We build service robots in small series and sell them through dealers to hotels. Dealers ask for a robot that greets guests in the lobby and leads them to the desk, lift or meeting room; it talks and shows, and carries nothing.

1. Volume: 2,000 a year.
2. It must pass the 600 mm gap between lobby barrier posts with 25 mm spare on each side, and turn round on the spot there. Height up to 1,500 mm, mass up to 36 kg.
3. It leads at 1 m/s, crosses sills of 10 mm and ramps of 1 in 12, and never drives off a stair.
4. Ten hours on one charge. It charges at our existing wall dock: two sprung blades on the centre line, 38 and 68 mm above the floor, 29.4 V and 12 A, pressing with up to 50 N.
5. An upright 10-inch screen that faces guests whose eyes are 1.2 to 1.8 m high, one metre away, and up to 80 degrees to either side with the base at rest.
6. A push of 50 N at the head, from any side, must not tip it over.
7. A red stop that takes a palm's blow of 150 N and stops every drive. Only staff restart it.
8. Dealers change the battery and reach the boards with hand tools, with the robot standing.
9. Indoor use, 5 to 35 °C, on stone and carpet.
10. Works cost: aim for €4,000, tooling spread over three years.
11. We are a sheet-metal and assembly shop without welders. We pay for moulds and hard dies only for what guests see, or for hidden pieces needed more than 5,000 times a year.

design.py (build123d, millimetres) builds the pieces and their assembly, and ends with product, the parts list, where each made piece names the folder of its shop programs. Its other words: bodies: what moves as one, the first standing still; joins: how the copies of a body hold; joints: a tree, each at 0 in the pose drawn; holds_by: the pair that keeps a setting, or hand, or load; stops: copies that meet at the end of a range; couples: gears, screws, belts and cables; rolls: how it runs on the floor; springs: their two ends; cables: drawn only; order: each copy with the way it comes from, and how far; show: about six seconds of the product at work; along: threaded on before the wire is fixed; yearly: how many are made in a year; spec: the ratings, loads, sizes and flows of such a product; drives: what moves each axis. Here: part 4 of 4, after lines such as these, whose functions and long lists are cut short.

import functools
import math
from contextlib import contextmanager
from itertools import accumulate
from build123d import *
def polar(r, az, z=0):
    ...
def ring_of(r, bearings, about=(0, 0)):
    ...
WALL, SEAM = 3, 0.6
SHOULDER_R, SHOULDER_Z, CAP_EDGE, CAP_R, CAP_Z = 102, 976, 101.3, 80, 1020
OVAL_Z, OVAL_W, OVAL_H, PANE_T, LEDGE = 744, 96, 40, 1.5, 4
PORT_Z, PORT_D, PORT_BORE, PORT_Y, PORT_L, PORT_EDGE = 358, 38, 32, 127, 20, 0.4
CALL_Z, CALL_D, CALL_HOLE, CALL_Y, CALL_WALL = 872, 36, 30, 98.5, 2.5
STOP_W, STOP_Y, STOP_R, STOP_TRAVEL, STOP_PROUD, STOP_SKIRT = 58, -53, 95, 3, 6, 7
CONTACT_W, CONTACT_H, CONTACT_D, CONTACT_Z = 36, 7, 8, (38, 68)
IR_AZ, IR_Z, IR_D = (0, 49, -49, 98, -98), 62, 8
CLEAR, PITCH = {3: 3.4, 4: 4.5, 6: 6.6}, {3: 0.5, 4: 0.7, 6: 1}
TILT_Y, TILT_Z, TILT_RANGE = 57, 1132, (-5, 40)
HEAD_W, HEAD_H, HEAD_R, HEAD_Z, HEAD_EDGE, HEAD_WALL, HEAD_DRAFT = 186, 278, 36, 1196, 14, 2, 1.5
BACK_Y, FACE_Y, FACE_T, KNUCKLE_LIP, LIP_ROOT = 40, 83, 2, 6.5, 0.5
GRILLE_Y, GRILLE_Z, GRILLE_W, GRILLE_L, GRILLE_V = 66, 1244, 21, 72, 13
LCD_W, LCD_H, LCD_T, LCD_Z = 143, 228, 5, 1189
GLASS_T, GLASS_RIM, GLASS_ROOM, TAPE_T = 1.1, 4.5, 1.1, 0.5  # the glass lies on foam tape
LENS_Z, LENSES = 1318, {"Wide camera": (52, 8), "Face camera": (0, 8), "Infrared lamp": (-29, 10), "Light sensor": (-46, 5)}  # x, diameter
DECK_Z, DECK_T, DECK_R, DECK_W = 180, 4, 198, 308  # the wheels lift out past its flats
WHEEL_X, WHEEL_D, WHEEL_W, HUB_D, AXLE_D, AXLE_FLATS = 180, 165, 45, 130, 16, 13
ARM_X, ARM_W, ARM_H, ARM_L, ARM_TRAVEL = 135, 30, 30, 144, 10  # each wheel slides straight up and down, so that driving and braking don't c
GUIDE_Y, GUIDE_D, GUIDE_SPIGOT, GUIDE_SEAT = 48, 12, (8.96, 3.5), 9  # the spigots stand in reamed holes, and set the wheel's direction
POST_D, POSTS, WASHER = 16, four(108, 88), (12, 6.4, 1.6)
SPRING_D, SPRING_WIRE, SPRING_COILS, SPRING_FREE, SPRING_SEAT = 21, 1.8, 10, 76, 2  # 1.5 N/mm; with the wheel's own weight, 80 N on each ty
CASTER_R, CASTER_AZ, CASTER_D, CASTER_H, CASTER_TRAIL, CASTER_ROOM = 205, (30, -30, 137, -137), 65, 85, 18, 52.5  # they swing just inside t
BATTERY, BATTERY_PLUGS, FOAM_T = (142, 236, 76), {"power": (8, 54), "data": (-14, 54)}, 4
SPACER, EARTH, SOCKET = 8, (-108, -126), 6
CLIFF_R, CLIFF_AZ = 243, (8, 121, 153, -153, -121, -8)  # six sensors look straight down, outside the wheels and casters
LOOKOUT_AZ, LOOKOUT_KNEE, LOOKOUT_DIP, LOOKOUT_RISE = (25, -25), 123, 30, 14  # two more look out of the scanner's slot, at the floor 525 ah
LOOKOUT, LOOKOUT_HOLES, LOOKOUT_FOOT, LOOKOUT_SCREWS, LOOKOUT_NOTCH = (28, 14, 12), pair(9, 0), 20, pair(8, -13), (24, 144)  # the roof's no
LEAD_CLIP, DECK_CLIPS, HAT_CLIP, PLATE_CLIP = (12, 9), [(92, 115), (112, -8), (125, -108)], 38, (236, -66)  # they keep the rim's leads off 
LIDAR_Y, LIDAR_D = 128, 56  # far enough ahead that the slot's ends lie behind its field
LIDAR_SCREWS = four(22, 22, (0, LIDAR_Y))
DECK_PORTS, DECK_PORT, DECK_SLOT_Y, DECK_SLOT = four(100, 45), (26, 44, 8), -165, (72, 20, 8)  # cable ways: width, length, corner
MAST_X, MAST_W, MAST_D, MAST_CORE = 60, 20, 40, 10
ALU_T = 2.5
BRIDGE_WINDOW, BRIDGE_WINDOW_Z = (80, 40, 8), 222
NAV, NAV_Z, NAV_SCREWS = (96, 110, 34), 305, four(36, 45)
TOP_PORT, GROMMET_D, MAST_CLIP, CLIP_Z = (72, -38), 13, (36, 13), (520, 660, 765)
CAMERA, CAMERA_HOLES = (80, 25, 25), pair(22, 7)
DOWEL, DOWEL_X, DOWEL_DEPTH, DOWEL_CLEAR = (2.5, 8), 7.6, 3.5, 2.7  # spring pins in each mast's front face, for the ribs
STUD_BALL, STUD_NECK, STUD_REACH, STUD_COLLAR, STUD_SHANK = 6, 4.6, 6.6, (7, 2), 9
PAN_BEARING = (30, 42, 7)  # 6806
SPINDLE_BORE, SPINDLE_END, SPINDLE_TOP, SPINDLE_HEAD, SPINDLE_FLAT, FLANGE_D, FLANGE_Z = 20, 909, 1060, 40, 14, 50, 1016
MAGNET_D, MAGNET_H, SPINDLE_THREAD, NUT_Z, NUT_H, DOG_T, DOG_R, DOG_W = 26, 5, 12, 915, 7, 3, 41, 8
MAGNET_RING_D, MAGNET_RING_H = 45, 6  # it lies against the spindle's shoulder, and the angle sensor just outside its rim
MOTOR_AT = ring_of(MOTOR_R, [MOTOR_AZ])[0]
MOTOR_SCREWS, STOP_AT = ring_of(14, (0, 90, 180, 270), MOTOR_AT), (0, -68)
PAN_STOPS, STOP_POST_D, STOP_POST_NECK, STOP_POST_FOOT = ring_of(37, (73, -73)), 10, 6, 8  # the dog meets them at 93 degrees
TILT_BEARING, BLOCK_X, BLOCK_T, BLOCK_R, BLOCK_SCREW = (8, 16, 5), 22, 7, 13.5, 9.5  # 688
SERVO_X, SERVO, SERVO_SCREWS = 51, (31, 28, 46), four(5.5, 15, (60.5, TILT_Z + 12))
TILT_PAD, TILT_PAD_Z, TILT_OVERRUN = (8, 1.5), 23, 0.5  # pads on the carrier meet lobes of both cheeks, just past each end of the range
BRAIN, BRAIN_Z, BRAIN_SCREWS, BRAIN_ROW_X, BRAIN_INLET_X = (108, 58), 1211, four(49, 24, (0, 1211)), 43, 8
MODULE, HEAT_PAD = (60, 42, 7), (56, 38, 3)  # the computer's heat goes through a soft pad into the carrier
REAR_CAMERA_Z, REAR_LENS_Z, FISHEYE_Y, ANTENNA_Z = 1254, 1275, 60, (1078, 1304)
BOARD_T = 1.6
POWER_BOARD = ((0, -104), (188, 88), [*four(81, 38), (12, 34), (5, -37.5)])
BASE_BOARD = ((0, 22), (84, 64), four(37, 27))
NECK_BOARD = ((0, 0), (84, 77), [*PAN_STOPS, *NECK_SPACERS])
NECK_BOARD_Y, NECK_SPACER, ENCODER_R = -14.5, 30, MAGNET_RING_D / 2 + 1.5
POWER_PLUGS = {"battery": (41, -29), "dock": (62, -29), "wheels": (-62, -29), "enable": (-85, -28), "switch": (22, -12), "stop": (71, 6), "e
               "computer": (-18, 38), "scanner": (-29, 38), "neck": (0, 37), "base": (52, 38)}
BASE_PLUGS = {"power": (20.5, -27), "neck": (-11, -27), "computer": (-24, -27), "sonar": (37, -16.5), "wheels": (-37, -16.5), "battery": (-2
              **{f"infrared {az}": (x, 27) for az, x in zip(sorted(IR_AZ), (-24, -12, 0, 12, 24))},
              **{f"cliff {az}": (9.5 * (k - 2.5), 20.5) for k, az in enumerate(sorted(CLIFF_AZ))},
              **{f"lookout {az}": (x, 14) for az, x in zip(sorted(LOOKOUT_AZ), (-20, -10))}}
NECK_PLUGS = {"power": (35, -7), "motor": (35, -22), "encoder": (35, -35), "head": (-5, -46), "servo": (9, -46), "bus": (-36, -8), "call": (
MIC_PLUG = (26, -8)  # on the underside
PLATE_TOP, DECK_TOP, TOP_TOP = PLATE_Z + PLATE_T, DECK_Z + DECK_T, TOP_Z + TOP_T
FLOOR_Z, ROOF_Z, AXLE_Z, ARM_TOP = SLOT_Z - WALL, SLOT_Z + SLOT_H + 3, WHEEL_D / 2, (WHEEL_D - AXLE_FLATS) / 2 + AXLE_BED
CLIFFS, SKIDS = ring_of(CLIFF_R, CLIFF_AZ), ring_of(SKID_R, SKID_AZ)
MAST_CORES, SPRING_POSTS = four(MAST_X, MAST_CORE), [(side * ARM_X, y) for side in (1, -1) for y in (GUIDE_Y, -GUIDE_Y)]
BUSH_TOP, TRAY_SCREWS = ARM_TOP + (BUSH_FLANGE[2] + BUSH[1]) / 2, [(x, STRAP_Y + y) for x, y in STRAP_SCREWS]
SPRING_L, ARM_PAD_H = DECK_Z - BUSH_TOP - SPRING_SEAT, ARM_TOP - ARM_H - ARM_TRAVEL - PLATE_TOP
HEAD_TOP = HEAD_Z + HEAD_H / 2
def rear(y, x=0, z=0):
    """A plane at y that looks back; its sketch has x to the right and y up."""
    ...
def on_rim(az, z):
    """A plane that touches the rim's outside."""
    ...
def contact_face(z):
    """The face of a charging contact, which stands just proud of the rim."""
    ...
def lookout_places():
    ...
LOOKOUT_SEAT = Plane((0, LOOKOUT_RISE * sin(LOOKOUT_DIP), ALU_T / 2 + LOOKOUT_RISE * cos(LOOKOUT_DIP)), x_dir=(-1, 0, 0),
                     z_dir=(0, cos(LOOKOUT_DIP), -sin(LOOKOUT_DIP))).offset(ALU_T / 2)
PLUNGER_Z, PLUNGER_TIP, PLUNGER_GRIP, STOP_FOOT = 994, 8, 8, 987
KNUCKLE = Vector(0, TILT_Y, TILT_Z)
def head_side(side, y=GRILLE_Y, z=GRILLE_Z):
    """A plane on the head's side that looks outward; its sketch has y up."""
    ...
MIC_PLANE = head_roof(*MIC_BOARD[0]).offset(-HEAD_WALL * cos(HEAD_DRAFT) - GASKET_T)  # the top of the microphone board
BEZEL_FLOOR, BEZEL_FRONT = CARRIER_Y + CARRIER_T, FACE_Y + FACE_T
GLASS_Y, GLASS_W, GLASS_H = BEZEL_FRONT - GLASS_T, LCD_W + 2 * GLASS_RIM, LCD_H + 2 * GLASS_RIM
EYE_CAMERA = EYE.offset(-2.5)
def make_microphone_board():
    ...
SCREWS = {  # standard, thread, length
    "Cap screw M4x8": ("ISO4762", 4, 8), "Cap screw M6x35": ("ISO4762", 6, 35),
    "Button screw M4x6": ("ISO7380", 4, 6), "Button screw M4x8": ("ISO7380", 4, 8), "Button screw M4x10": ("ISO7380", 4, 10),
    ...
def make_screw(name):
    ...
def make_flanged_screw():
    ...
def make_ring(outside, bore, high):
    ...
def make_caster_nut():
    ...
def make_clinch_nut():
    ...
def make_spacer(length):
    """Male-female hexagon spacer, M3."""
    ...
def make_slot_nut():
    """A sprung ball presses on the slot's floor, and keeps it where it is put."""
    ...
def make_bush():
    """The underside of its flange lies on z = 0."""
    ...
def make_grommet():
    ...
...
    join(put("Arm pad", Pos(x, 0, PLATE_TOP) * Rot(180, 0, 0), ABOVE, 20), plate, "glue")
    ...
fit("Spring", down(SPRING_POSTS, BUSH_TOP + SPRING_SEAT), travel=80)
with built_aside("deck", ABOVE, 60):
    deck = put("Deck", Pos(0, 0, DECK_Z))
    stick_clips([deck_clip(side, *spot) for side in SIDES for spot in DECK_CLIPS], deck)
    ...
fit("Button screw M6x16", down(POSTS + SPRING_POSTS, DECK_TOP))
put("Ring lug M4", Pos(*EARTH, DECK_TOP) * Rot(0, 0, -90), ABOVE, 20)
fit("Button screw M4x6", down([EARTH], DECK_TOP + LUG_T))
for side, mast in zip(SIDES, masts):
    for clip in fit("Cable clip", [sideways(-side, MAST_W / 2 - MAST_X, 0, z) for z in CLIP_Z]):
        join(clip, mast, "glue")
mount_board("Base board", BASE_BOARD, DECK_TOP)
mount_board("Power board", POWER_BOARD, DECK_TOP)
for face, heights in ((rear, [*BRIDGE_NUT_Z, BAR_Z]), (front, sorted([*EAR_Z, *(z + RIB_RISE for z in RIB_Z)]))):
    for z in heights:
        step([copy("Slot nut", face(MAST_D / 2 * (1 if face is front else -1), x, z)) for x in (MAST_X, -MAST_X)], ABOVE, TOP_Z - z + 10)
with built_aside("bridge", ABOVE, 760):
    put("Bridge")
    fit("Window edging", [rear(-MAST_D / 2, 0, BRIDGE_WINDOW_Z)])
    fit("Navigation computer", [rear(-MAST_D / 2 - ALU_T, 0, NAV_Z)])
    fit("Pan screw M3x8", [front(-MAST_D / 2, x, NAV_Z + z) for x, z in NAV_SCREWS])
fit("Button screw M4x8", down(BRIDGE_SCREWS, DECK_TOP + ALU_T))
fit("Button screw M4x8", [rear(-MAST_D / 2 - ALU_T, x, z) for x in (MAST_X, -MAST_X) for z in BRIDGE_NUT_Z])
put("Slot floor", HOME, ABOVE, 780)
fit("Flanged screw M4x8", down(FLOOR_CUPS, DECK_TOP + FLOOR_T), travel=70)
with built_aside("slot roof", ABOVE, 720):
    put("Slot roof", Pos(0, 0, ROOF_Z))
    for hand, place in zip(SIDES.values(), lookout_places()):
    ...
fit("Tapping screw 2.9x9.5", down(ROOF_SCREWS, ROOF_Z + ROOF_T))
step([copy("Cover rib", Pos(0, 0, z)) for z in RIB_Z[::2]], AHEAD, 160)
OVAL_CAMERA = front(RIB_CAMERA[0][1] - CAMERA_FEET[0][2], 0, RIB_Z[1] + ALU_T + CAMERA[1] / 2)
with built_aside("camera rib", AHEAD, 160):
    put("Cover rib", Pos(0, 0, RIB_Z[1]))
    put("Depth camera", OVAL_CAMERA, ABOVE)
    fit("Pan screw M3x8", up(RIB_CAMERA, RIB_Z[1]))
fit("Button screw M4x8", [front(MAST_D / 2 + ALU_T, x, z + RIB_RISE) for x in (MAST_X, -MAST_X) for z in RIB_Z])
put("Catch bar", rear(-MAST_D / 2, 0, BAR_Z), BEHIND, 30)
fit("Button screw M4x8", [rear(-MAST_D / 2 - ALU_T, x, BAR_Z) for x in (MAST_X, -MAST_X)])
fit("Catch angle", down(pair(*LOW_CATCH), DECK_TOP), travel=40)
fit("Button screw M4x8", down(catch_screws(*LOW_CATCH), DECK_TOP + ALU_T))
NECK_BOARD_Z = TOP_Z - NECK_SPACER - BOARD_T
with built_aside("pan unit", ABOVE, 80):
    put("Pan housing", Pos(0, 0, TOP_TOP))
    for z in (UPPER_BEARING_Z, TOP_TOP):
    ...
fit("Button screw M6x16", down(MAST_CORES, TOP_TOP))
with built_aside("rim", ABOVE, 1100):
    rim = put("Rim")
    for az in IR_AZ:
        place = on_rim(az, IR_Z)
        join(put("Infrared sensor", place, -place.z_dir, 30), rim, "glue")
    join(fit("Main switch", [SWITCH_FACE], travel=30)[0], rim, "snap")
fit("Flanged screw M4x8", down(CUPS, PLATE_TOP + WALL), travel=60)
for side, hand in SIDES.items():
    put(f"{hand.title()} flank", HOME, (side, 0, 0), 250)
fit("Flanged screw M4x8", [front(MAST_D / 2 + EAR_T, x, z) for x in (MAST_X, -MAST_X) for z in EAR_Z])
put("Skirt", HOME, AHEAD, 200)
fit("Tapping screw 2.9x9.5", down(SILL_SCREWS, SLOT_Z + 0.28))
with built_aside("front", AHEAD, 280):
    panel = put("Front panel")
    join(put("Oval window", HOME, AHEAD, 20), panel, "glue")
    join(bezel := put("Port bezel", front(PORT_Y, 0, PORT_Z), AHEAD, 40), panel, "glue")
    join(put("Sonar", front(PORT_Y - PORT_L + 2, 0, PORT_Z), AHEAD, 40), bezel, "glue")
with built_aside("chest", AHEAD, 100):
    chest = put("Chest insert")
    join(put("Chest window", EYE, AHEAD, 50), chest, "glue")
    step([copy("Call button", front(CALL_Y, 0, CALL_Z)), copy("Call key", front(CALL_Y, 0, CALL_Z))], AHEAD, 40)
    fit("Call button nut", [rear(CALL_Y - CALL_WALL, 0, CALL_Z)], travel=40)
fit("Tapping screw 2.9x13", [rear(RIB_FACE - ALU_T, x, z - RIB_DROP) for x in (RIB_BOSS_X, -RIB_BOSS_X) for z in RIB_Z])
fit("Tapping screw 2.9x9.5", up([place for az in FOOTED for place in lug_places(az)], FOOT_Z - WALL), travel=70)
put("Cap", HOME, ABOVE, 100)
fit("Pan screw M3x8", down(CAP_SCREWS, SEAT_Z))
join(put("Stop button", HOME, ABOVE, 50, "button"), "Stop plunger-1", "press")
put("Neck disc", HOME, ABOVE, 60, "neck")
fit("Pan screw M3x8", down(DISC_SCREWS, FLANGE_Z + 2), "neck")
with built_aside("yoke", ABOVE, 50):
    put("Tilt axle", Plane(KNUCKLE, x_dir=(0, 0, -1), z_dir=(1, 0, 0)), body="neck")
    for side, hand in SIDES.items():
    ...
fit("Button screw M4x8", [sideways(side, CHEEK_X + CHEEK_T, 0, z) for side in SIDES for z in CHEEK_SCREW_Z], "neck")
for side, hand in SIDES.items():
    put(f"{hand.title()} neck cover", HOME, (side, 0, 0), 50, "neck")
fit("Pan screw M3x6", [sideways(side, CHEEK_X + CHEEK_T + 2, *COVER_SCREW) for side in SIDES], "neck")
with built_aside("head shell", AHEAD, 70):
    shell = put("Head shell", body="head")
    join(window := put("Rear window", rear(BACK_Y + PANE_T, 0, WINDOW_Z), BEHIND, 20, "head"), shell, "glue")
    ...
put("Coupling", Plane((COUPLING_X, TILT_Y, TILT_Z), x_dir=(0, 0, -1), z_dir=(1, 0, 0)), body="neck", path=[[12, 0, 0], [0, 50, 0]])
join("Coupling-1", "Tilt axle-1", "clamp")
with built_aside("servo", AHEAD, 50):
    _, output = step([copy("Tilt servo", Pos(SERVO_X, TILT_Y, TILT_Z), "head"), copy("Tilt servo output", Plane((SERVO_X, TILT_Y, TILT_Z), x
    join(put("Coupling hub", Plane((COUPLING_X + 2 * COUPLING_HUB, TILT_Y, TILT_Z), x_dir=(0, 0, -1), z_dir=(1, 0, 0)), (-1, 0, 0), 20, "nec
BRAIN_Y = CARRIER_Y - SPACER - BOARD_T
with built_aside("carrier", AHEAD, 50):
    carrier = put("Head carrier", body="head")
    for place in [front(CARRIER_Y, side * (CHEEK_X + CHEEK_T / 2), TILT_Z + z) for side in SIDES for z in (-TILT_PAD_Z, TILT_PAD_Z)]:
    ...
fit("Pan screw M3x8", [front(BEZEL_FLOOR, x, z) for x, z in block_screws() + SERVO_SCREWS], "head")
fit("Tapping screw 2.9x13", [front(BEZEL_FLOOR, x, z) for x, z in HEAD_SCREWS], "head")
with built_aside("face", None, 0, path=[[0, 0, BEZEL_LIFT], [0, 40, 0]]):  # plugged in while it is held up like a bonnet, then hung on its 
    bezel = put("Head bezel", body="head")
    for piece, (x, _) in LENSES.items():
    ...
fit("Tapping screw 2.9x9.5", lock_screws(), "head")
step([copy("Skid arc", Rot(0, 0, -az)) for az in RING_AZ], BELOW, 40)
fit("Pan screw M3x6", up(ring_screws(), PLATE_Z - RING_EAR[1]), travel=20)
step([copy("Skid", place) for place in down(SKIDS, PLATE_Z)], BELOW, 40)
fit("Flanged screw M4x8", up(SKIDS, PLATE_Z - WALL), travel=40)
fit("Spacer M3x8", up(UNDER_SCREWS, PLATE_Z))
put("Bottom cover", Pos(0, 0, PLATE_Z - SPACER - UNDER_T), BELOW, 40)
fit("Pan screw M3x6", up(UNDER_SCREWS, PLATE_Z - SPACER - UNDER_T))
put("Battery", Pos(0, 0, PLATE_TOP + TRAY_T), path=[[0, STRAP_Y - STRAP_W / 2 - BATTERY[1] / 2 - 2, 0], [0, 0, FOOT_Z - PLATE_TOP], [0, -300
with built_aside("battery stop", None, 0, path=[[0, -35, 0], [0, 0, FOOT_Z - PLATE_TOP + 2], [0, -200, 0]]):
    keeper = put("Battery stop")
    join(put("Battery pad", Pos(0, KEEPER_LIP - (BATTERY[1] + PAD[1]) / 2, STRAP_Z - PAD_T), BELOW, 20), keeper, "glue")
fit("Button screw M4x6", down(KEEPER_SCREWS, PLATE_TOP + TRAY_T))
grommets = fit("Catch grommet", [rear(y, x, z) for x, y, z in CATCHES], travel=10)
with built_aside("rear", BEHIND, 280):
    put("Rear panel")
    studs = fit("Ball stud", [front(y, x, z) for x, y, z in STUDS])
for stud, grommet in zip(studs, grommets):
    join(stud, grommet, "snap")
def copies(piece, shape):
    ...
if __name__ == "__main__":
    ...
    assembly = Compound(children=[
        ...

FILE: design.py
        *copies("Microphone board", make_microphone_board()),  # Microphone board
        *copies("Hub stator", make_hub_stator()),  # Hub stator
        *copies("Hub rotor", make_hub_rotor()),  # Hub rotor
        *copies("Tyre", make_tyre()),  # Tyre
        *copies("Caster stem", make_caster_stem()),  # Caster stem
        *copies("Caster fork", make_caster_fork()),  # Caster fork
        *copies("Caster wheel", make_caster_wheel()),  # Caster wheel
        *copies("Caster nut", make_caster_nut()),  # Caster nut
        *copies("Clinch nut", make_clinch_nut()),  # Clinch nut
        *copies("Bush", make_bush()),  # Bush
        *copies("Arm pad", make_foot(20, ARM_PAD_H)),  # Arm pad
        *copies("Washer M6", make_ring(*WASHER)),  # Washer M6
        *copies("Grommet", make_grommet()),  # Grommet
        *copies("Catch grommet", make_catch_grommet()),  # Catch grommet
        *copies("Ball stud", make_ball_stud()),  # Ball stud
        *copies("Spring pin", make_spring_pin()),  # Spring pin
        *copies("Cable clip", make_cable_clip(*MAST_CLIP)),  # Cable clip
        *copies("Lead clip", make_cable_clip(*LEAD_CLIP)),  # Lead clip
        *copies("Battery", make_battery()),  # Battery
        *copies("Wheel driver", make_wheel_driver()),  # Wheel driver
        *copies("Scanner", make_scanner()),  # Scanner
        *copies("Navigation computer", make_navigation_computer()),  # Navigation computer
        *copies("Depth camera", make_depth_camera()),  # Depth camera
        *copies("Sonar", make_sonar()),  # Sonar
        *copies("Infrared sensor", make_infrared_sensor()),  # Infrared sensor
        *copies("Cliff sensor", make_infrared_sensor()),  # Cliff sensor
        *copies("Cliff lookout", make_lookout()),  # Cliff lookout
        *copies("Main switch", make_main_switch()),  # Main switch
        *copies("Call button", make_call_button()),  # Call button
        *copies("Call key", make_call_key()),  # Call key
        *copies("Stop switch", make_stop_switch()),  # Stop switch
        *copies("Stop plunger", make_stop_plunger()),  # Stop plunger
        *copies("Slot nut", make_slot_nut()),  # Slot nut
        *copies("Locknut", make_locknut()),  # Locknut
        *copies("Pan pulley", make_pan_pulley()),  # Pan pulley
        *copies("Motor pulley", make_motor_pulley()),  # Motor pulley
        *copies("Belt", make_belt()),  # Belt
        *copies("Pan motor", make_pan_motor()),  # Pan motor
        *copies("Tilt servo", make_tilt_servo()),  # Tilt servo
        *copies("Coupling", make_coupling()),  # Coupling
        *copies("Coupling hub", make_coupling_hub()),  # Coupling hub
        *copies("Tilt pad", make_foot(*TILT_PAD)),  # Tilt pad
        *copies("Heat pad", make_slab(*HEAT_PAD, 1)),  # Heat pad
        *copies("Shoulder screw", make_shoulder_screw()),  # Shoulder screw
        *copies("Head computer", make_head_computer()),  # Head computer
        *copies("Speaker", make_speaker()),  # Speaker
        *copies("Pan motor shaft", make_output_shaft(11.9, 23)),  # Pan motor shaft
        *copies("Tilt servo output", make_output_shaft(9.9, 7)),  # Tilt servo output
        *copies("Pan bearing outer", make_ring(PAN_BEARING[1], 37.6, PAN_BEARING[2])),  # Pan bearing outer
        *copies("Pan bearing inner", make_ring(34, PAN_BEARING[0], PAN_BEARING[2])),  # Pan bearing inner
        *copies("Tilt bearing outer", make_ring(TILT_BEARING[1], 10.8, TILT_BEARING[2])),  # Tilt bearing outer
        *copies("Tilt bearing inner", make_ring(10.6, TILT_BEARING[0], TILT_BEARING[2])),  # Tilt bearing inner
        *copies("Ring magnet", make_ring(MAGNET_RING_D, MAGNET_D + 0.1, MAGNET_RING_H)),  # Ring magnet
        *copies("Stop sleeve", make_ring(10, STOP_POST_NECK + 0.1, 8)),  # Stop sleeve
        *copies("Stop switch nut", make_ring(28, 22, 5)),  # Stop switch nut
        *copies("Call button nut", make_ring(36, CALL_HOLE, 4)),  # Call button nut
        *copies("Port edging", make_edging(DECK_PORT, DECK_T)),  # Port edging
        *copies("Slot edging", make_edging(DECK_SLOT, DECK_T)),  # Slot edging
        *copies("Window edging", make_edging(BRIDGE_WINDOW, ALU_T)),  # Window edging
        *copies("Ring lug M3", make_ring_lug(3)),  # Ring lug M3
        *copies("Ring lug M4", make_ring_lug(4)),  # Ring lug M4
        *copies("Spacer M3x8", make_spacer(SPACER)),  # Spacer M3x8
        *copies("Spacer M3x30", make_spacer(NECK_SPACER)),  # Spacer M3x30
        *copies("Screen", make_slab(LCD_W, LCD_H, LCD_T, 1)),  # Screen
        *copies("Cover glass", make_slab(GLASS_W, GLASS_H, GLASS_T, 3)),  # Cover glass
        *copies("Antenna", make_slab(44, 10, 0.4, 1)),  # Antenna
        *copies("Fisheye camera", make_lens(8)),  # Fisheye camera
        *copies("Wide camera", make_lens(LENSES["Wide camera"][1])),  # Wide camera
        *copies("Face camera", make_lens(LENSES["Face camera"][1])),  # Face camera
        *copies("Infrared lamp", make_lens(LENSES["Infrared lamp"][1])),  # Infrared lamp
        *copies("Light sensor", make_lens(LENSES["Light sensor"][1])),  # Light sensor
        *copies("Flanged screw M4x8", make_flanged_screw()),  # Flanged screw M4x8
        *copies("Cap screw M4x8", make_screw("Cap screw M4x8")),  # Cap screw M4x8
        *copies("Cap screw M6x35", make_screw("Cap screw M6x35")),  # Cap screw M6x35
        *copies("Button screw M4x6", make_screw("Button screw M4x6")),  # Button screw M4x6
        *copies("Button screw M4x8", make_screw("Button screw M4x8")),  # Button screw M4x8
        *copies("Button screw M4x10", make_screw("Button screw M4x10")),  # Button screw M4x10
        *copies("Button screw M6x16", make_screw("Button screw M6x16")),  # Button screw M6x16
        *copies("Pan screw M3x5", make_screw("Pan screw M3x5")),  # Pan screw M3x5
        *copies("Pan screw M3x6", make_screw("Pan screw M3x6")),  # Pan screw M3x6
        *copies("Pan screw M3x8", make_screw("Pan screw M3x8")),  # Pan screw M3x8
        *copies("Tapping screw 2.9x9.5", make_screw("Tapping screw 2.9x9.5")),  # Tapping screw 2.9x9.5
        *copies("Tapping screw 2.9x13", make_screw("Tapping screw 2.9x13")),  # Tapping screw 2.9x13
        *copies("Set screw M3x4", make_screw("Set screw M3x4")),  # Set screw M3x4
    ])


def made(piece, material, finish, **more):
    return {piece: {"folder": piece.lower().replace(" ", "_"), "material": material, "finish": finish, **more}}


def bought(name, finish, grams, **more):
    return {"bought": name, "finish": finish, "grams": grams, **more}


def thread(d, start, way, length, male=False, pitch=None):
    return {"male": male, "d": d, "pitch": pitch or PITCH[d], "from": list(start), "to": list(Vector(start) + Vector(way) * length)}


def cable(d, *points, finish="black rubber"):
    """Straight runs with rounded corners. Points are (x, y, z) on the base, or (body, (x, y, z))."""
    bodies, spots = zip(*[(p[0], Vector(p[1])) if isinstance(tuple(p)[0], str) else ("base", Vector(p)) for p in points])
    through = []
    for k, (a, b) in enumerate(zip(spots, spots[1:])):
        way, ends = (b - a).normalized(), (k == 0, k == len(spots) - 2)
        bend = min(20 + 5 * d, (b - a).length / 2)
        stops = [(bodies[k], a if ends[0] else a + way * bend), (bodies[k + 1], b if ends[1] else b - way * bend)]
        if (stops[1][1] - stops[0][1]).length < 4 * d:
            stops = [stops[ends[1]] if any(ends) else (bodies[k], (a + b) / 2)]
        through += [[body, [round(v, 2) for v in spot], [round(v, 3) for v in way]] for body, spot in stops]
    return {"d": d, "finish": finish, "through": through}


def out_of(piece, socket, run):
    """A lead's way out of a bought unit's socket."""
    return [(PLACES[piece][0] * socket.offset(SOCKET + far).location).position for far in (0, run)]


def at_plug(board, place, z, rise=22):
    """A lead's way out of its plug."""
    x, y = board[0][0] + place[0], board[0][1] + place[1]
    return [(x, y, z), (x, y, z + rise)]


def power_plug(name, rise=22):
    return at_plug(POWER_BOARD, POWER_PLUGS[name], DECK_TOP + SPACER + BOARD_T, rise)


def base_plug(name, rise=11):
    return at_plug(BASE_BOARD, BASE_PLUGS[name], DECK_TOP + SPACER + BOARD_T, rise)


def neck_plug(name, drop=20):
    return at_plug(NECK_BOARD, NECK_PLUGS[name], NECK_BOARD_Z, -drop)


def up_mast(x, y, top=800):
    """Through the bridge's window and up beside a mast: power on the right, data on the left."""
    return [(0.7 * x, -MAST_D / 2 - 14, 226), (0.75 * x, -8, 228), (x, y, 275), (x, y, top)]


def in_clip(place, lane):
    """Four lanes lie in a clip, two by two."""
    return [(place * Pos(2.4 * (lane % 2) - 1.2, run, 3.3 + 2.4 * (lane // 2))).position for run in (-10, 10)]


def to_rim(az, lane):
    """From the base board down a front port, through the clips under the deck and on the nearest caster's bracket, and over that bracket's shoulder."""
    side, ahead = 1 if az > 0 else -1, abs(az) < 90
    caster = min(CASTER_AZ, key=lambda bearing: abs(bearing - az - side))
    clip, y = hat_clip(caster, 1 if az > caster else -1), (48 if ahead else 37) + 2.4 * lane
    clips = [deck_clip(side, *spot) for spot in DECK_CLIPS if (spot[1] > 0) == ahead]
    return [(side * 66, y - 4, 205), (side * 94, y, 199), (side * 102, y, 164), *(point for place in clips for point in in_clip(place, lane)),
            (clip * Pos(0, -32, 34)).position, *in_clip(clip, lane), (clip * Pos(0, 30, 0)).position]


def past_tyre(az):
    """Outside a tyre, through the clip on the base plate, to a sensor in the rim's side."""
    side = 1 if az > 0 else -1
    return [polar(238, side * 115, 62), *in_clip(plate_clip(side), 0), polar(228, az + 2 * side, 48)] if abs(az) > 90 else []


def through_neck(x, y=0):
    """Up the spindle, between the cheeks, under the tilt axle and along the carrier's window, past the ball's edge."""
    inside = [(x, y, SPINDLE_END + 10), (x, y, SPINDLE_TOP + 15), (x, 18, 1106), (x, 52, TILT_Z - 19), (x, 69, TILT_Z - 14)]
    return [(x, y, NECK_BOARD_Z - 12), *(("neck", p) for p in inside), *in_head((x, 74.5, TILT_Z), (x, 74.5, TILT_Z + 34))]


def in_head(*points):
    return [("head", p) for p in points]


def to_inlet(side):
    """The end of a lead from the neck, at the head computer's lower edge."""
    return in_head(*((side * BRAIN_INLET_X, BRAIN_Y + 4.5, BRAIN_Z - BRAIN[1] / 2 - far) for far in (7, 0)))


def in_row(side, z):
    """The end of a lead in one of the head computer's two rows of sockets."""
    return [(side * BRAIN_ROW_X, 76, z), (side * BRAIN_ROW_X, BRAIN_Y + 5, z)]


def to_socket(side, z):
    """From behind, round the computer's edge and through the carrier's window."""
    return [(side * 59, 55, z), (side * 59, 76, z), *in_row(side, z)]


def over_camera(side, y, z):
    """Past the rear depth camera to the head computer."""
    return [(side * 47, y, 1275), (side * 57, y, 1245), *to_socket(side, z)]


def from_bezel(side, z):
    """Down the carrier's front, with a fold that lets the bezel swing up."""
    return [(side * 36, 76, 1284), (side * 8, 76, 1272), (side * 8, 76, 1250), (side * BRAIN_ROW_X, 76, 1240), *in_row(side, z)]


def battery_lead(name, x):
    """Out of the battery's back, and up through the deck's slot."""
    return [*out_of("Battery", rear(-BATTERY[1] / 2, *BATTERY_PLUGS[name]), 41), (x, DECK_SLOT_Y, 226)]


def beside_battery(x, y):
    """From behind the right rear caster up through the deck, clear of the battery's way out."""
    return [(x, -205, 100), (x, -110, 140), (x + 2, y - 10, 152), (x + 10, y, 185), (x + 10, y, 226)]


def to_driver(name, x, y, z):
    """Down the deck's left rear port, and round to the wheel driver's front."""
    return [(x, y, 226), (x, y, z), (x + 12, 40, z), (x + 12, 150, z), *out_of("Wheel driver", DRIVER_PLUGS[name], 30)[::-1]]


def hinge(name, on, moves, at, axis, **more):
    return {"name": name, "type": "hinge", "on": on, "moves": moves, "at": list(at), "axis": list(axis), **more}


SILVER, GREY, DARK, BLACK, SMOKE = "#bcc3cc paint", "#5c5f66 paint", "#494c53 paint", "#17181b plastic", "#0d0e12 plastic"
COVER, STEEL, STAINLESS, BRASS = "PC-ABS", "mild steel S235", "stainless steel 303", "brass C360"
SHAFT, ACETAL = "hardened shaft steel", "acetal (POM)"
SHEET, BAR, EXTRUSION = "aluminium 5052-H32", "aluminium 6061-T6", "aluminium 6063-T6"
HUB = "hub motor 6.5 inch 24 V 150 W, 3 N m rated, 8 N m peak, with tyre, sealed bearings, Hall sensors and 1024-line encoder"
CASTER = "swivel castor 65 mm, M10 stem, polyurethane wheel, 50 kg"
GEARMOTOR = "DC motor 12 V 10 W with 33:1 gearhead, 0.4 N m rated, 0.9 N m peak, with encoder"
BUS_SERVO = "bus servo 12 V 210:1, 1.5 N m rated, 3.5 N m peak, with absolute encoder"
OLDHAM = "clamp hub of an Oldham coupling 20 mm, 1.6 N m rated, 3.2 N m peak"
STOP_SWITCH = "emergency stop switch 22 mm, push to latch and push to release, knurled plunger, two closed contacts, 24 V 3 A"
CALL_SWITCH = "push button 30 mm with blue light ring, 5 V"

product = {
    "name": "Lobby greeting robot",
    "yearly": 2000,
    "pieces": {
        **made("Rear panel", COVER, SILVER), **made("Front panel", COVER, SILVER), **made("Skirt", COVER, SILVER),
        **made("Left flank", COVER, DARK), **made("Right flank", COVER, DARK),
        **made("Chest insert", COVER, GREY), **made("Cap", COVER, GREY),
        **made("Chest window", "acrylic", SMOKE), **made("Rear window", "acrylic", SMOKE), **made("Oval window", "PC", SMOKE),
        **made("Port bezel", BAR, "aluminium"), **made("Rim", COVER, BLACK), **made("Dock block", COVER, BLACK),
        **made("Charging contact", BRASS, "nickel"), **made("Skid arc", ACETAL, BLACK),
        **made("Bottom cover", "ABS", BLACK), **made("Slot floor", "ABS", BLACK), **made("Slot roof", "ABS", BLACK),
        **made("Skid", ACETAL, BLACK), **made("Lookout bracket", SHEET, "aluminium"),
        **made("Stop button", COVER, "#e0262c plastic"), **made("Neck disc", COVER, DARK),
        **made("Right neck cover", COVER, DARK), **made("Left neck cover", COVER, DARK),
        **made("Head shell", COVER, SILVER), **made("Head bezel", COVER, BLACK), **made("Glass tape", "foam", "black foam"),
        **made("Microphone gasket", "foam", "black foam"),
        **made("Base plate", STEEL, "zinc steel"), **made("Caster bracket", STEEL, "zinc steel"),
        **made("Battery tray", STEEL, "zinc steel"), **made("Battery strap", STEEL, "zinc steel"), **made("Battery pad", "foam", "black foam"),
        **made("Battery stop", STEEL, "zinc steel"), **made("Arm", BAR, "aluminium"), **made("Axle cap", BAR, "aluminium"),
        **made("Post", BAR, "aluminium"), **made("Spring post", SHAFT, "steel"), **made("Spring guide", ACETAL, "white plastic"),
        **made("Spring", "spring steel", "blackened steel"), **made("Deck", SHEET, "aluminium"), **made("Mast", EXTRUSION, "aluminium"),
        **made("Bridge", SHEET, "aluminium"), **made("Cover rib", SHEET, "aluminium"), **made("Top plate", SHEET, "aluminium"),
        **made("Catch angle", SHEET, "aluminium"), **made("Catch bar", SHEET, "aluminium"),
        **made("Camera bracket", STEEL, "zinc steel"), **made("Pan housing", BAR, "aluminium"), **made("Bearing spacer", BAR, "aluminium"),
        **made("Inner spacer", BAR, "aluminium"), **made("Stop post", STAINLESS, "stainless steel"),
        **made("Spindle", BAR, "aluminium", threads=[thread(PAN_BEARING[0], (0, 0, SPINDLE_END + MAGNET_H), ABOVE, SPINDLE_THREAD, True, 1.5)]),
        **made("Stop dog", STEEL, "zinc steel"), **made("Cheek", STEEL, "zinc steel"), **made("Tilt axle", STAINLESS, "stainless steel"),
        **made("Bearing block", BAR, "aluminium"), **made("Head carrier", SHEET, "aluminium"),
        **made("Power board", "FR4", "green plastic"), **made("Base board", "FR4", "green plastic"),
        **made("Neck board", "FR4", "green plastic"), **made("Microphone board", "FR4", "green plastic"),
        "Hub stator": bought(HUB, "steel", 1250), "Hub rotor": bought(HUB, "blackened steel", 1050), "Tyre": bought(HUB, "black rubber", 450, material="rubber"),
        "Caster stem": bought(CASTER, "zinc steel", 60, threads=[thread(10, (0, 0, CASTER_H), ABOVE, 17, True, 1.5)]),
        "Caster fork": bought(CASTER, "zinc steel", 85), "Caster wheel": bought(CASTER, "grey plastic", 75),
        "Caster nut": {"bought": "ISO7040 M10"}, "Clinch nut": {"bought": "CLINCH M4"}, "Washer M6": {"bought": "ISO7089 M6"}, "Arm pad": {"bought": f"FOOT 20x{ARM_PAD_H:g}"},
        "Bush": bought("linear ball bush LMHC12LUU, 12 x 21 x 57, with centre flange and seals", "steel", 120, material="steel"),
        "Flanged screw M4x8": bought("flanged button screw ISO 7380-2 M4x8 with nylon patch", "zinc steel", 1.5, material="steel", threads=[thread(4, (0, 0, 0), BELOW, 8, True)]),
        "Battery": bought("lithium-ion battery 25.2 V 41 Ah, 84 cells 18650, with protection board, thermistor and serial gauge", "#2456a8 plastic", 5500),
        "Wheel driver": bought("two-channel brushless servo driver 24 V, 2 x 15 A, CAN with terminator, 24 V enable input, brakes on loss of enable or supply", "blackened steel", 420),
        "Scanner": bought("laser scanner 270 degrees, 15 m, 12 V 3 W", BLACK, 230, threads=[thread(4, (x, y - LIDAR_Y, 0), ABOVE, 8) for x, y in LIDAR_SCREWS]),
        "Navigation computer": bought("navigation computer 12 V 15 W with heat sink and fan", "blackened steel", 380, threads=[thread(3, (x, y, 0), ABOVE, 7) for x, y in NAV_SCREWS]),
        "Depth camera": bought("colour and depth camera, USB 5 V 2 W", BLACK, 70,
                               threads=[*(thread(3, (x, y, -CAMERA[2]), ABOVE, 6) for x, y in CAMERA_HOLES), *(thread(3, foot, AHEAD, 6) for foot in CAMERA_FEET)]),
        "Sonar": bought("ultrasonic range sensor 32 mm, 5 V", SMOKE, 18), "Infrared sensor": bought("infrared obstacle sensor 5 V", SMOKE, 4),

        "Cliff sensor": bought("infrared cliff sensor 5 V, 20 to 150 mm, set to switch at 60 mm, open collector", SMOKE, 4),
        "Cliff lookout": bought("laser range sensor 5 V, class 1, 2 degree beam, 0.1 to 4 m, 100 Hz, with an open-collector window output", SMOKE, 6,
                                threads=[thread(3, (x, y, 0), ABOVE, 5) for x, y in LOOKOUT_HOLES]),
        "Main switch": bought("snap-in rocker switch 24 V 6 A, for a 19 mm hole", "#c9d3ea plastic", 9, material="PA6"),
        "Call button": bought(CALL_SWITCH, "#3b6cff plastic", 22, threads=[thread(CALL_HOLE, (0, 0, 0), BELOW, 24, True, 1.5)]),
        "Call key": bought(CALL_SWITCH, DARK, 3),
        "Call button nut": bought("ring nut M30x1.5", BLACK, 2, threads=[thread(CALL_HOLE, (0, 0, 0), ABOVE, 4, pitch=1.5)]),
        "Stop switch": bought(STOP_SWITCH, "yellow plastic", 40, threads=[thread(22, (0, 0, 0), BELOW, 14, True, 1)]), "Stop plunger": bought(STOP_SWITCH, BLACK, 6),
        "Stop switch nut": bought("ring nut M22x1", BLACK, 2, threads=[thread(22, (0, 0, 0), ABOVE, 5, pitch=1)]),
        "Slot nut": bought("roll-in slot nut M4 with spring ball, for a 6 mm slot", "zinc steel", 3.5, material="steel", threads=[thread(4, (0, 0, -0.6), BELOW, 4.6)]),
        "Locknut": bought("locknut KM6, M30x1.5", "steel", 43, material="steel", threads=[thread(PAN_BEARING[0], (0, 0, 0), ABOVE, NUT_H, pitch=1.5)]),
        "Pan pulley": bought("timing pulley 60-2GT-6, 30 mm bore with a flat", "aluminium", 12, material="aluminium"),  # a stock pulley, bored and broached to order
        "Motor pulley": bought("timing pulley 20-2GT-6, 6 mm bore", "aluminium", 5, material="aluminium", threads=[thread(3, (8, 0, -3.5), (-1, 0, 0), 5)]),
        "Belt": bought("toothed belt 200-2GT-6", "black rubber", 2, material="rubber"),
        "Pan motor": bought(GEARMOTOR, "steel", 210, threads=[thread(3, (x - MOTOR_AT[0], y - MOTOR_AT[1], 0), ABOVE, 6) for x, y in MOTOR_SCREWS]),
        "Pan motor shaft": bought(GEARMOTOR, "steel", 8),
        "Tilt servo": bought(BUS_SERVO, BLACK, 80, threads=[thread(3, (x - SERVO_X, SERVO[1] / 2, z - TILT_Z), BEHIND, 6) for x, z in SERVO_SCREWS]),
        "Tilt servo output": bought(BUS_SERVO, "steel", 4),
        "Coupling": bought(f"{OLDHAM}, 8 mm bore with a flat, with its acetal disc", "aluminium", 8, material="aluminium"),
        "Coupling hub": bought(f"{OLDHAM}, 6 mm bore with a flat", "aluminium", 6, material="aluminium"),
        "Tilt pad": {"bought": "FOOT {}x{}".format(*TILT_PAD)},
        "Heat pad": bought("thermal gap pad 56 x 38 x 3, 3 W/mK", "grey rubber", 12, material="silicone"),
        "Shoulder screw": bought("shoulder screw M3, shoulder 4 x 2.1", "stainless steel", 0.9, material="steel", threads=[thread(3, (0, 0, 0), BELOW, 4, True)]),
        "Pan bearing outer": bought("ball bearing 6806-2RS, 30 x 42 x 7", "steel", 15, material="steel"), "Pan bearing inner": bought("ball bearing 6806-2RS, 30 x 42 x 7", "steel", 11, material="steel"),
        "Tilt bearing outer": {"bought": "BEARING 688"}, "Tilt bearing inner": {"bought": "BEARING 688"},
        "Ring magnet": bought("encoder ring magnet 45 x 26 x 6, NdFeB N42, magnetised across its diameter", "blackened steel", 47),
        "Grommet": bought("rubber grommet 8 x 13 for a 4 mm panel", "black rubber", 1, material="rubber"),
        **{f"{way} edging": bought(f"rubber edging strip for a {t} mm plate, cut to length", "black rubber", 1.5, material="rubber")
           for way, t in (("Port", DECK_T), ("Slot", DECK_T), ("Window", ALU_T))},
        **{f"Ring lug M{d}": bought(f"crimp ring lug M{d}, {wire} mm2, bent", "tin", grams, material="copper") for d, wire, grams in ((3, 2.5, 0.45), (4, 0.34, 0.55))},
        "Catch grommet": bought("slotted rubber grommet for a 6 mm ball stud, 30 N, for a 2.5 mm panel", "black rubber", 0.6, material="rubber"),
        "Ball stud": bought("ball stud 6 mm with a 2.9 thread-forming shank", "zinc steel", 2.5, material="steel", threads=[thread(2.9, (0, 0, 0), BELOW, STUD_SHANK, True, -1.1)]),
        "Spring pin": bought("slotted spring pin ISO 8752 {}x{}".format(*DOWEL), "blackened steel", 0.2, material="spring steel"),
        **{name: bought("self-adhesive cable clip {} x {}".format(*size), "white plastic", grams, material="PA6")
           for name, size, grams in (("Cable clip", MAST_CLIP, 1.5), ("Lead clip", LEAD_CLIP, 0.5))},
        "Stop sleeve": bought("rubber buffer sleeve 10 x 8", "black rubber", 0.5, material="rubber"),
        **{f"Spacer M3x{length}": bought(f"hexagon spacer M3 x {length}, male-female", "brass", round(0.2 * length, 1), material="brass",
                                         threads=[thread(3, (0, 0, 0), BELOW, 4, True), thread(3, (0, 0, length), BELOW, 6)]) for length in (SPACER, NECK_SPACER)},
        "Head computer": bought("Android computer module 2.35 GHz, 4 GB, 64 GB, with radios and amplifier, 12 V 8 W", "green plastic", 70),
        "Screen": bought("LCD module 10.1 inch, 1200 x 1920, 3 W", "#1d2740 plastic", 170),
        "Cover glass": bought("toughened touch glass 152 x 237 x 1.1", "#141b2e plastic", 96, material="glass"),
        "Speaker": bought("box speaker 4 ohm 3 W", BLACK, 28), "Antenna": bought("self-adhesive film antenna", "copper", 1),
        "Wide camera": bought("wide-angle camera module 3.3 V", SMOKE, 2), "Face camera": bought("camera module 12 MP 3.3 V", SMOKE, 2),
        "Fisheye camera": bought("fisheye camera module 3.3 V", SMOKE, 2), "Infrared lamp": bought("infrared illuminator module 3.3 V", SMOKE, 2),
        "Light sensor": bought("ambient light sensor module 3.3 V", SMOKE, 1),
        **{name: {"bought": f"{standard} {'' if standard == 'TAPPING' else 'M'}{d}x{length}"} for name, (standard, d, length) in SCREWS.items()},
    },
    "bodies": BODIES,
    "joins": JOINS,
    "joints": [
        *(joint for side, hand in SIDES.items() for joint in (  # a wheel reaches down into a dip, or rises over a sill
            {"name": f"{hand} suspension", "type": "slide", "on": "base", "moves": f"{hand} arm", "at": [side * ARM_X, GUIDE_Y, ARM_TOP], "axis": BELOW, "range": [-ARM_TRAVEL, ARM_TRAVEL]},
            hinge(f"{hand} wheel", f"{hand} arm", f"{hand} wheel", (side * WHEEL_X, 0, AXLE_Z), (1, 0, 0)))),
        *(joint for k, (x, y) in enumerate(ring_of(CASTER_R, CASTER_AZ), 1) for joint in (
            hinge(f"caster {k} swivel", "base", f"caster {k} fork", (x, y, CASTER_H - 8), ABOVE),
            hinge(f"caster {k} wheel", f"caster {k} fork", f"caster {k} wheel", (x, y - CASTER_TRAIL, CASTER_D / 2), (1, 0, 0)))),
        hinge("pan", "base", "neck", (0, 0, CAP_Z), ABOVE, range=[-90, 90]),
        hinge("pan rotor", "base", "pan rotor", (*MOTOR_AT, TOP_TOP), ABOVE),
        hinge("tilt", "neck", "head", KNUCKLE, (1, 0, 0), range=TILT_RANGE),
        {"name": "stop", "type": "slide", "on": "base", "moves": "button", "at": [*STOP_AT, PLUNGER_Z], "axis": BELOW, "range": [0, STOP_TRAVEL], "holds_by": ["Stop switch-1", "Stop plunger-1"]},
    ],
    "stops": [*(stop for k, hand in enumerate(SIDES.values(), 1) for stop in (
        {"joint": f"{hand} suspension", "at": ARM_TRAVEL, "between": [f"Arm-{k}", f"Arm pad-{k}"]},
        {"joint": f"{hand} suspension", "at": -ARM_TRAVEL, "between": [f"Spring guide-{2 * k}", "Deck-1"]})),
        *({"joint": "tilt", "at": end, "between": [f"Tilt pad-{k}", "Cheek-1"]} for k, end in enumerate(TILT_RANGE, 1))],
    "springs": [{"copy": f"Spring-{k}", "from": ["base", [x, y, DECK_Z]], "to": [f"{SIDES[x / ARM_X]} arm", [x, y, BUSH_TOP + SPRING_SEAT]]} for k, (x, y) in enumerate(SPRING_POSTS, 1)],
    "couples": [{"follows": "pan rotor", "drive": "pan", "between": ["Motor pulley-1", "Pan pulley-1"], "belt": "Belt-1"}],
    "rolls": {"along": AHEAD, "wheels": [["right wheel", "Tyre-1"], ["left wheel", "Tyre-2"], *([f"caster {k} wheel", f"Caster wheel-{k}"] for k in range(1, 5))]},
    "drives": [
        *({"joint": f"{hand} wheel", "by": [f"Hub stator-{k}", f"Hub rotor-{k}"], "rated": 3, "peak": 8, "speed": 834} for k, hand in enumerate(SIDES.values(), 1)),
        {"joint": "pan", "by": ["Pan motor-1", "Pan motor shaft-1"], "rated": 1, "peak": 1.4, "speed": 90},  # its driver is limited to 1.4 A, which spares the belt
        {"joint": "tilt", "by": ["Tilt servo-1", "Tilt servo output-1"], "rated": 1.5, "peak": 2.5, "speed": 60},  # the servo's limit is set to 1.6 A
    ],
    # Rails
    #   25.2 V, 30 A fuse: the battery, through the main relay, whose coil the rocker switch feeds. The dock charges at 29.4 V, 12 A, through a 15 A fuse and an ideal diode.
    #   25.2 V, 20 A peak, behind the stop relay: wheel driver and converter 1. A diode round the open relay leads braking current back to the battery.
    #   12 V, 5 A: converter 1, behind the stop relay; pan motor (1.4 A) and tilt servo (1.6 A).
    #   12 V, 5 A: converter 2; navigation computer and its fan, scanner (1.5 A); neck board, head computer and screen (1.5 A).
    #   5 V, 3 A: converter 3; base board, sonar; infrared sensors and cliff sensors, each kind behind a 0.5 A resetting fuse.
    #   The frame floats: 1 M and 4.7 nF drain its static, and a lead that chafes on it carries no current.
    # The stop button cuts all four drives
    #   Both its contacts, behind a 1 A fuse, feed a relay that holds itself. That relay feeds the stop relay's coil and the enable of wheel driver and converter 1:
    #     either of the two ways stops the drives alone. Releasing the button starts nothing; only a reset, confirmed by staff on the screen, pulls the relay in again.
    #   The holding relay first charges the drives' capacitors through a 25 ohm PTC, with the drives disabled: the enable follows the stop relay's coil by 25 ms.
    #     The base board measures the drives' rail: it refuses the reset if that is live (a welded contact), closes the stop relay only once it is charged,
    #     and drops the holding relay if that takes over 0.5 s. A controller that resets or loses its supply drops both relays.
    #   No axis has a mechanical brake; the servo yields to a push, as far as the tilt's stops.
    # Stair edges
    #   Ahead, at 1.2 m/s, the robot stops in 280 with the sensors' delay; the lookouts see the floor 360 before the front casters, and outside every wheel's track.
    #   Where its map marks a ramp or a sill, the navigation computer keeps to 1 m/s downhill, and to 0.3 m/s over the sill.
    #   Backward the base board allows 0.3 m/s: the robot stops in 25, and the cliff sensors lie 48 or more beyond the rear casters. Any sensor that loses the floor stops it.
    # Drivers and inputs
    #   Hub motors, Hall sensors and encoders: wheel driver, 15 A each, one cable through each axle; CAN from the base board, ended by 120 ohm here and on the neck board.
    #   Pan motor, its encoder, ring magnet, tilt servo and call button: neck board.
    #   Infrared and cliff sensors and lookouts (a three-core lead each), sonar, the voltage on the dock's contacts, and the battery's current and temperature: base board.
    #   Screen, speakers, microphones, antennas and the head's cameras: head computer.
    #   Scanner and the column's two depth cameras: navigation computer, which reaches the head by Ethernet through the spindle.
    #     The scanner finds the dock's profile; the robot then turns, and backs on by its encoders until the contacts show the dock's voltage.
    "cables": [
        # Base
        cable(6, *battery_lead("power", BATTERY_PLUGS["power"][0]), (POWER_PLUGS["battery"][0], -133, 232), power_plug("battery")[0], finish="red rubber"),
        cable(2.5, *battery_lead("data", BATTERY_PLUGS["data"][0]), (-20, -60, 240), (-25, -8, 228), *base_plug("battery", 26)[::-1]),
        *(cable(3, start, start + Vector(0, 13, 0), start + Vector(24, 25, 6), (x - 14, -224, start.Z + 8), *beside_battery(x, -54), (70, -128, 230), *power_plug("dock", 28)[::-1], finish=finish)
          for lug, x, finish in zip(PLACES["Ring lug M3"], (84, 88), ("black rubber", "red rubber")) for start in [(lug * lug_barrel(3)).position]),
        cable(3, *out_of("Main switch", Plane((0, 0, SOCKET - 20), z_dir=BELOW), 14), *beside_battery(92, -46), (50, -105, 238), *power_plug("switch", 36)[::-1]),
        cable(1.6, *power_plug("earth"), *((PLACES["Ring lug M4"][0] * lug_barrel(4) * Pos(0, 0, z)).position for z in (26, 0)), finish="yellow rubber"),
        cable(6, *power_plug("wheels", 38), *to_driver("supply", -100, -50, 156), finish="red rubber"),
        cable(2.5, *power_plug("enable", 30), *to_driver("enable", -94, -38, 166)),
        *(cable(6, *out_of("Wheel driver", DRIVER_PLUGS[side], 26), (f"{hand} arm", (side * 87, 0, AXLE_Z)), (f"{hand} arm", (side * (ARM_X - ARM_W / 2 - 4), 0, AXLE_Z)))
          for side, hand in SIDES.items()),
        cable(3, *base_plug("wheels", 18), (-46, 28, 210), (-95, 32, 203), (-95, 32, 170), (-70, 70, 168), (-30, 140, 160), *out_of("Wheel driver", DRIVER_PLUGS["bus"], 22)[::-1]),
        *(cable(2, *base_plug(f"cliff {az}"), *to_rim(az, 1 if abs(az) < 135 else 3), (x, y, 70), (x, y, PLATE_TOP + 9)) for az, (x, y) in zip(CLIFF_AZ, CLIFFS)),
        *(cable(2, *base_plug(f"lookout {az}", 14), (math.copysign(20, az), 48, 222), (math.copysign(20, az), 52, 262),
                *((place * LOOKOUT_SEAT.location * Pos(0, LOOKOUT[1] / 2 + far, LOOKOUT[2] / 2 - back)).position for far, back in ((14, 20), (12, 0), (0, 0))))
          for az, place in zip(LOOKOUT_AZ, lookout_places())),
        cable(3.5, *power_plug("base", 26), (20, -35, 220), *base_plug("power", 26)[::-1]),
        cable(3.5, *power_plug("computer", 50), (-72, -40, 258), *out_of("Navigation computer", NAV_PLUGS["supply"], 18)[::-1]),
        cable(3, *power_plug("scanner", 24), (-80, -52, 214), (-80, 22, 194), (-62, 85, 194), *out_of("Scanner", SCANNER_PLUGS["supply"], 16)[::-1]),
        cable(3.5, *out_of("Scanner", SCANNER_PLUGS["data"], 14), (-47, 35, 205), (-45, 16, 216), (-30, -8, 218), *out_of("Navigation computer", NAV_PLUGS["scanner"], 24)[::-1]),
        cable(3, *base_plug("computer", 26), *out_of("Navigation computer", NAV_PLUGS["base"], 22)[::-1]),
        cable(3, (0, PORT_Y - PORT_L - 6, PORT_Z), (0, 80, PORT_Z), (20, 30, 290), *base_plug("sonar", 40)[::-1]),
        *(cable(2, *base_plug(f"infrared {az}"), *to_rim(az, 0 if az else 3), *past_tyre(az), polar(232, az, IR_Z), on_rim(az, IR_Z).offset(-WALL - 9.2).origin) for az in IR_AZ),
        # Column
        cable(4.5, *power_plug("neck", 32), *up_mast(43, -3), *neck_plug("power", 50)[::-1], finish="red rubber"),
        cable(3, *power_plug("stop", 32), *up_mast(45, -11), (*STOP_AT, TOP_TOP - 75), (*STOP_AT, TOP_TOP - 42)),
        cable(3, *base_plug("neck", 45), (-44, -3, 290), (-44, -3, 800), *neck_plug("bus", 50)[::-1]),
        *(cable(2.5, *neck_plug(name, 26), (TOP_PORT[0], TOP_PORT[1] + y, 880), (TOP_PORT[0], TOP_PORT[1] + y, TOP_TOP + 40), (MOTOR_AT[0] + 15, MOTOR_AT[1] + y, TOP_TOP + 58))
          for name, y in (("motor", 1.4), ("encoder", -1.4))),
        cable(2.5, *neck_plug("call", 26), (0, 58, CALL_Z), (0, CALL_Y - 24, CALL_Z)),
        cable(3.5, *out_of("Navigation computer", NAV_PLUGS["oval camera"], 50), (-44, 4, 470), (-44, 4, 685), (-16, 41, 705), (-16, 41, OVAL_CAMERA.origin.Z),
              (-16, OVAL_CAMERA.origin.Y - CAMERA[2], OVAL_CAMERA.origin.Z)),
        cable(3.5, *out_of("Navigation computer", NAV_PLUGS["floor camera"], 50), (-44, 11, 480), (-44, 11, 790), (-30, 41, 825), (-30, 41, 885), (-56, 60, 918),
              (EYE_CAMERA.offset(-12).location * Pos(CAMERA[0] / 2, 0)).position),
        # Neck: the cables run free up the spindle's bore, and take the pan as twist over 200 mm
        cable(4, *out_of("Navigation computer", NAV_PLUGS["head"], 50), (-44, -11, 470), (-44, -11, 790), (-5, 0, 835), *through_neck(-5), *to_inlet(-1), finish="blue rubber"),
        cable(4, *neck_plug("head", 65), (0, 0, NECK_BOARD_Z - 65), *through_neck(0), *to_inlet(1), finish="red rubber"),
        cable(3, *neck_plug("servo", 55), (5, 0, NECK_BOARD_Z - 55), *through_neck(5), *in_head((16, 72, TILT_Z + 46), (24, 56, TILT_Z + 44), (36, 52, TILT_Z + 29), (SERVO_X, 52, TILT_Z + 29))),
        # Head
        *(cable(2, *in_head(head_side(side).offset(-HEAD_WALL - 11).origin, (side * 70, 60, GRILLE_Z - 10), *to_socket(side, BRAIN_Z - 4))) for side in SIDES),
        cable(2, *in_head((CAMERA[0] / 2, 56, REAR_CAMERA_Z), (56, 54, REAR_CAMERA_Z - 4), (59, 47, 1225), *to_socket(1, BRAIN_Z - 10))),
        cable(0.5, *in_head((0, GLASS_Y - LCD_T, 1294), (-10, 76, 1292), *from_bezel(-1, BRAIN_Z + 14)), finish="copper"),
        cable(0.5, *in_head((0, BACK_Y + PANE_T + 6, REAR_LENS_Z), (14, 52, REAR_LENS_Z + 6), (36, 52, REAR_LENS_Z + 8), *over_camera(1, 52, BRAIN_Z + 1)), finish="copper"),
        cable(0.5, *in_head((0, FISHEYE_Y - 6, HEAD_TOP - 5.5), (0, 48.5, HEAD_TOP - 6.3), (2, 46, 1320), (30, 49, 1294), *over_camera(1, 49, BRAIN_Z + 5)), finish="copper"),
        *(cable(0.5, *in_head((x, BEZEL_FRONT - 6, LENS_Z), (x, 70, LENS_Z - 2), (0.9 * x, 71, 1298), (0.8 * x, 76, 1293), *from_bezel(1 if x >= 0 else -1, BRAIN_Z + 12)), finish="copper")
          for x, _ in LENSES.values()),
        cable(1.5, *in_head((MIC_PLANE.offset(-BOARD_T - 1.5).location * Pos(MIC_PLUG[0], MIC_PLUG[1] - 3)).position, (MIC_PLUG[0], 48, 1325), (34, 48, 1304), *over_camera(1, 58, BRAIN_Z + 9))),
        cable(1.1, *in_head((-18, BACK_Y + HEAD_WALL + 0.4, ANTENNA_Z[0]), (-30, 48, ANTENNA_Z[0] + 4), (-52, 50, 1110), (-52, 50, 1170), *to_socket(-1, BRAIN_Z - 12))),
        cable(1.1, *in_head((-18, BACK_Y + HEAD_WALL + 0.4, ANTENNA_Z[1]), (-30, 48, ANTENNA_Z[1] - 4), *over_camera(-1, 49, BRAIN_Z + 4))),
    ],
    "order": ORDER,
    "show": [
        {"light": True, "move": {"roll": 450}, "seconds": 1.4},
        {"move": {"pan": 70, "tilt": 32}, "seconds": 1.1},
        {"move": {"pan": -70, "tilt": 18}, "seconds": 1.6},
        {"move": {"pan": 0, "tilt": -5}, "seconds": 0.9},
        {"move": {"roll": 900, "tilt": 10}, "seconds": 1.4},
    ],
    "spec": {"size": [545, 545, 1335], "grams": 31000, "volts": 25.2, "watts": 100, "run_hours": 10,
             "loads": [{"on": "Stop button-1", "newtons": 150, "way": BELOW, "at": [15, STOP_AT[1], CAP_Z + STOP_PROUD]},  # a palm
                       {"on": "Head shell-1", "newtons": 50, "way": AHEAD, "at": [0, BACK_Y, HEAD_Z]},  # a push that moves the robot
                       {"on": "Charging contact-2", "newtons": 50, "way": AHEAD, "at": list(contact_face(CONTACT_Z[1]).origin)}]},  # docking
}
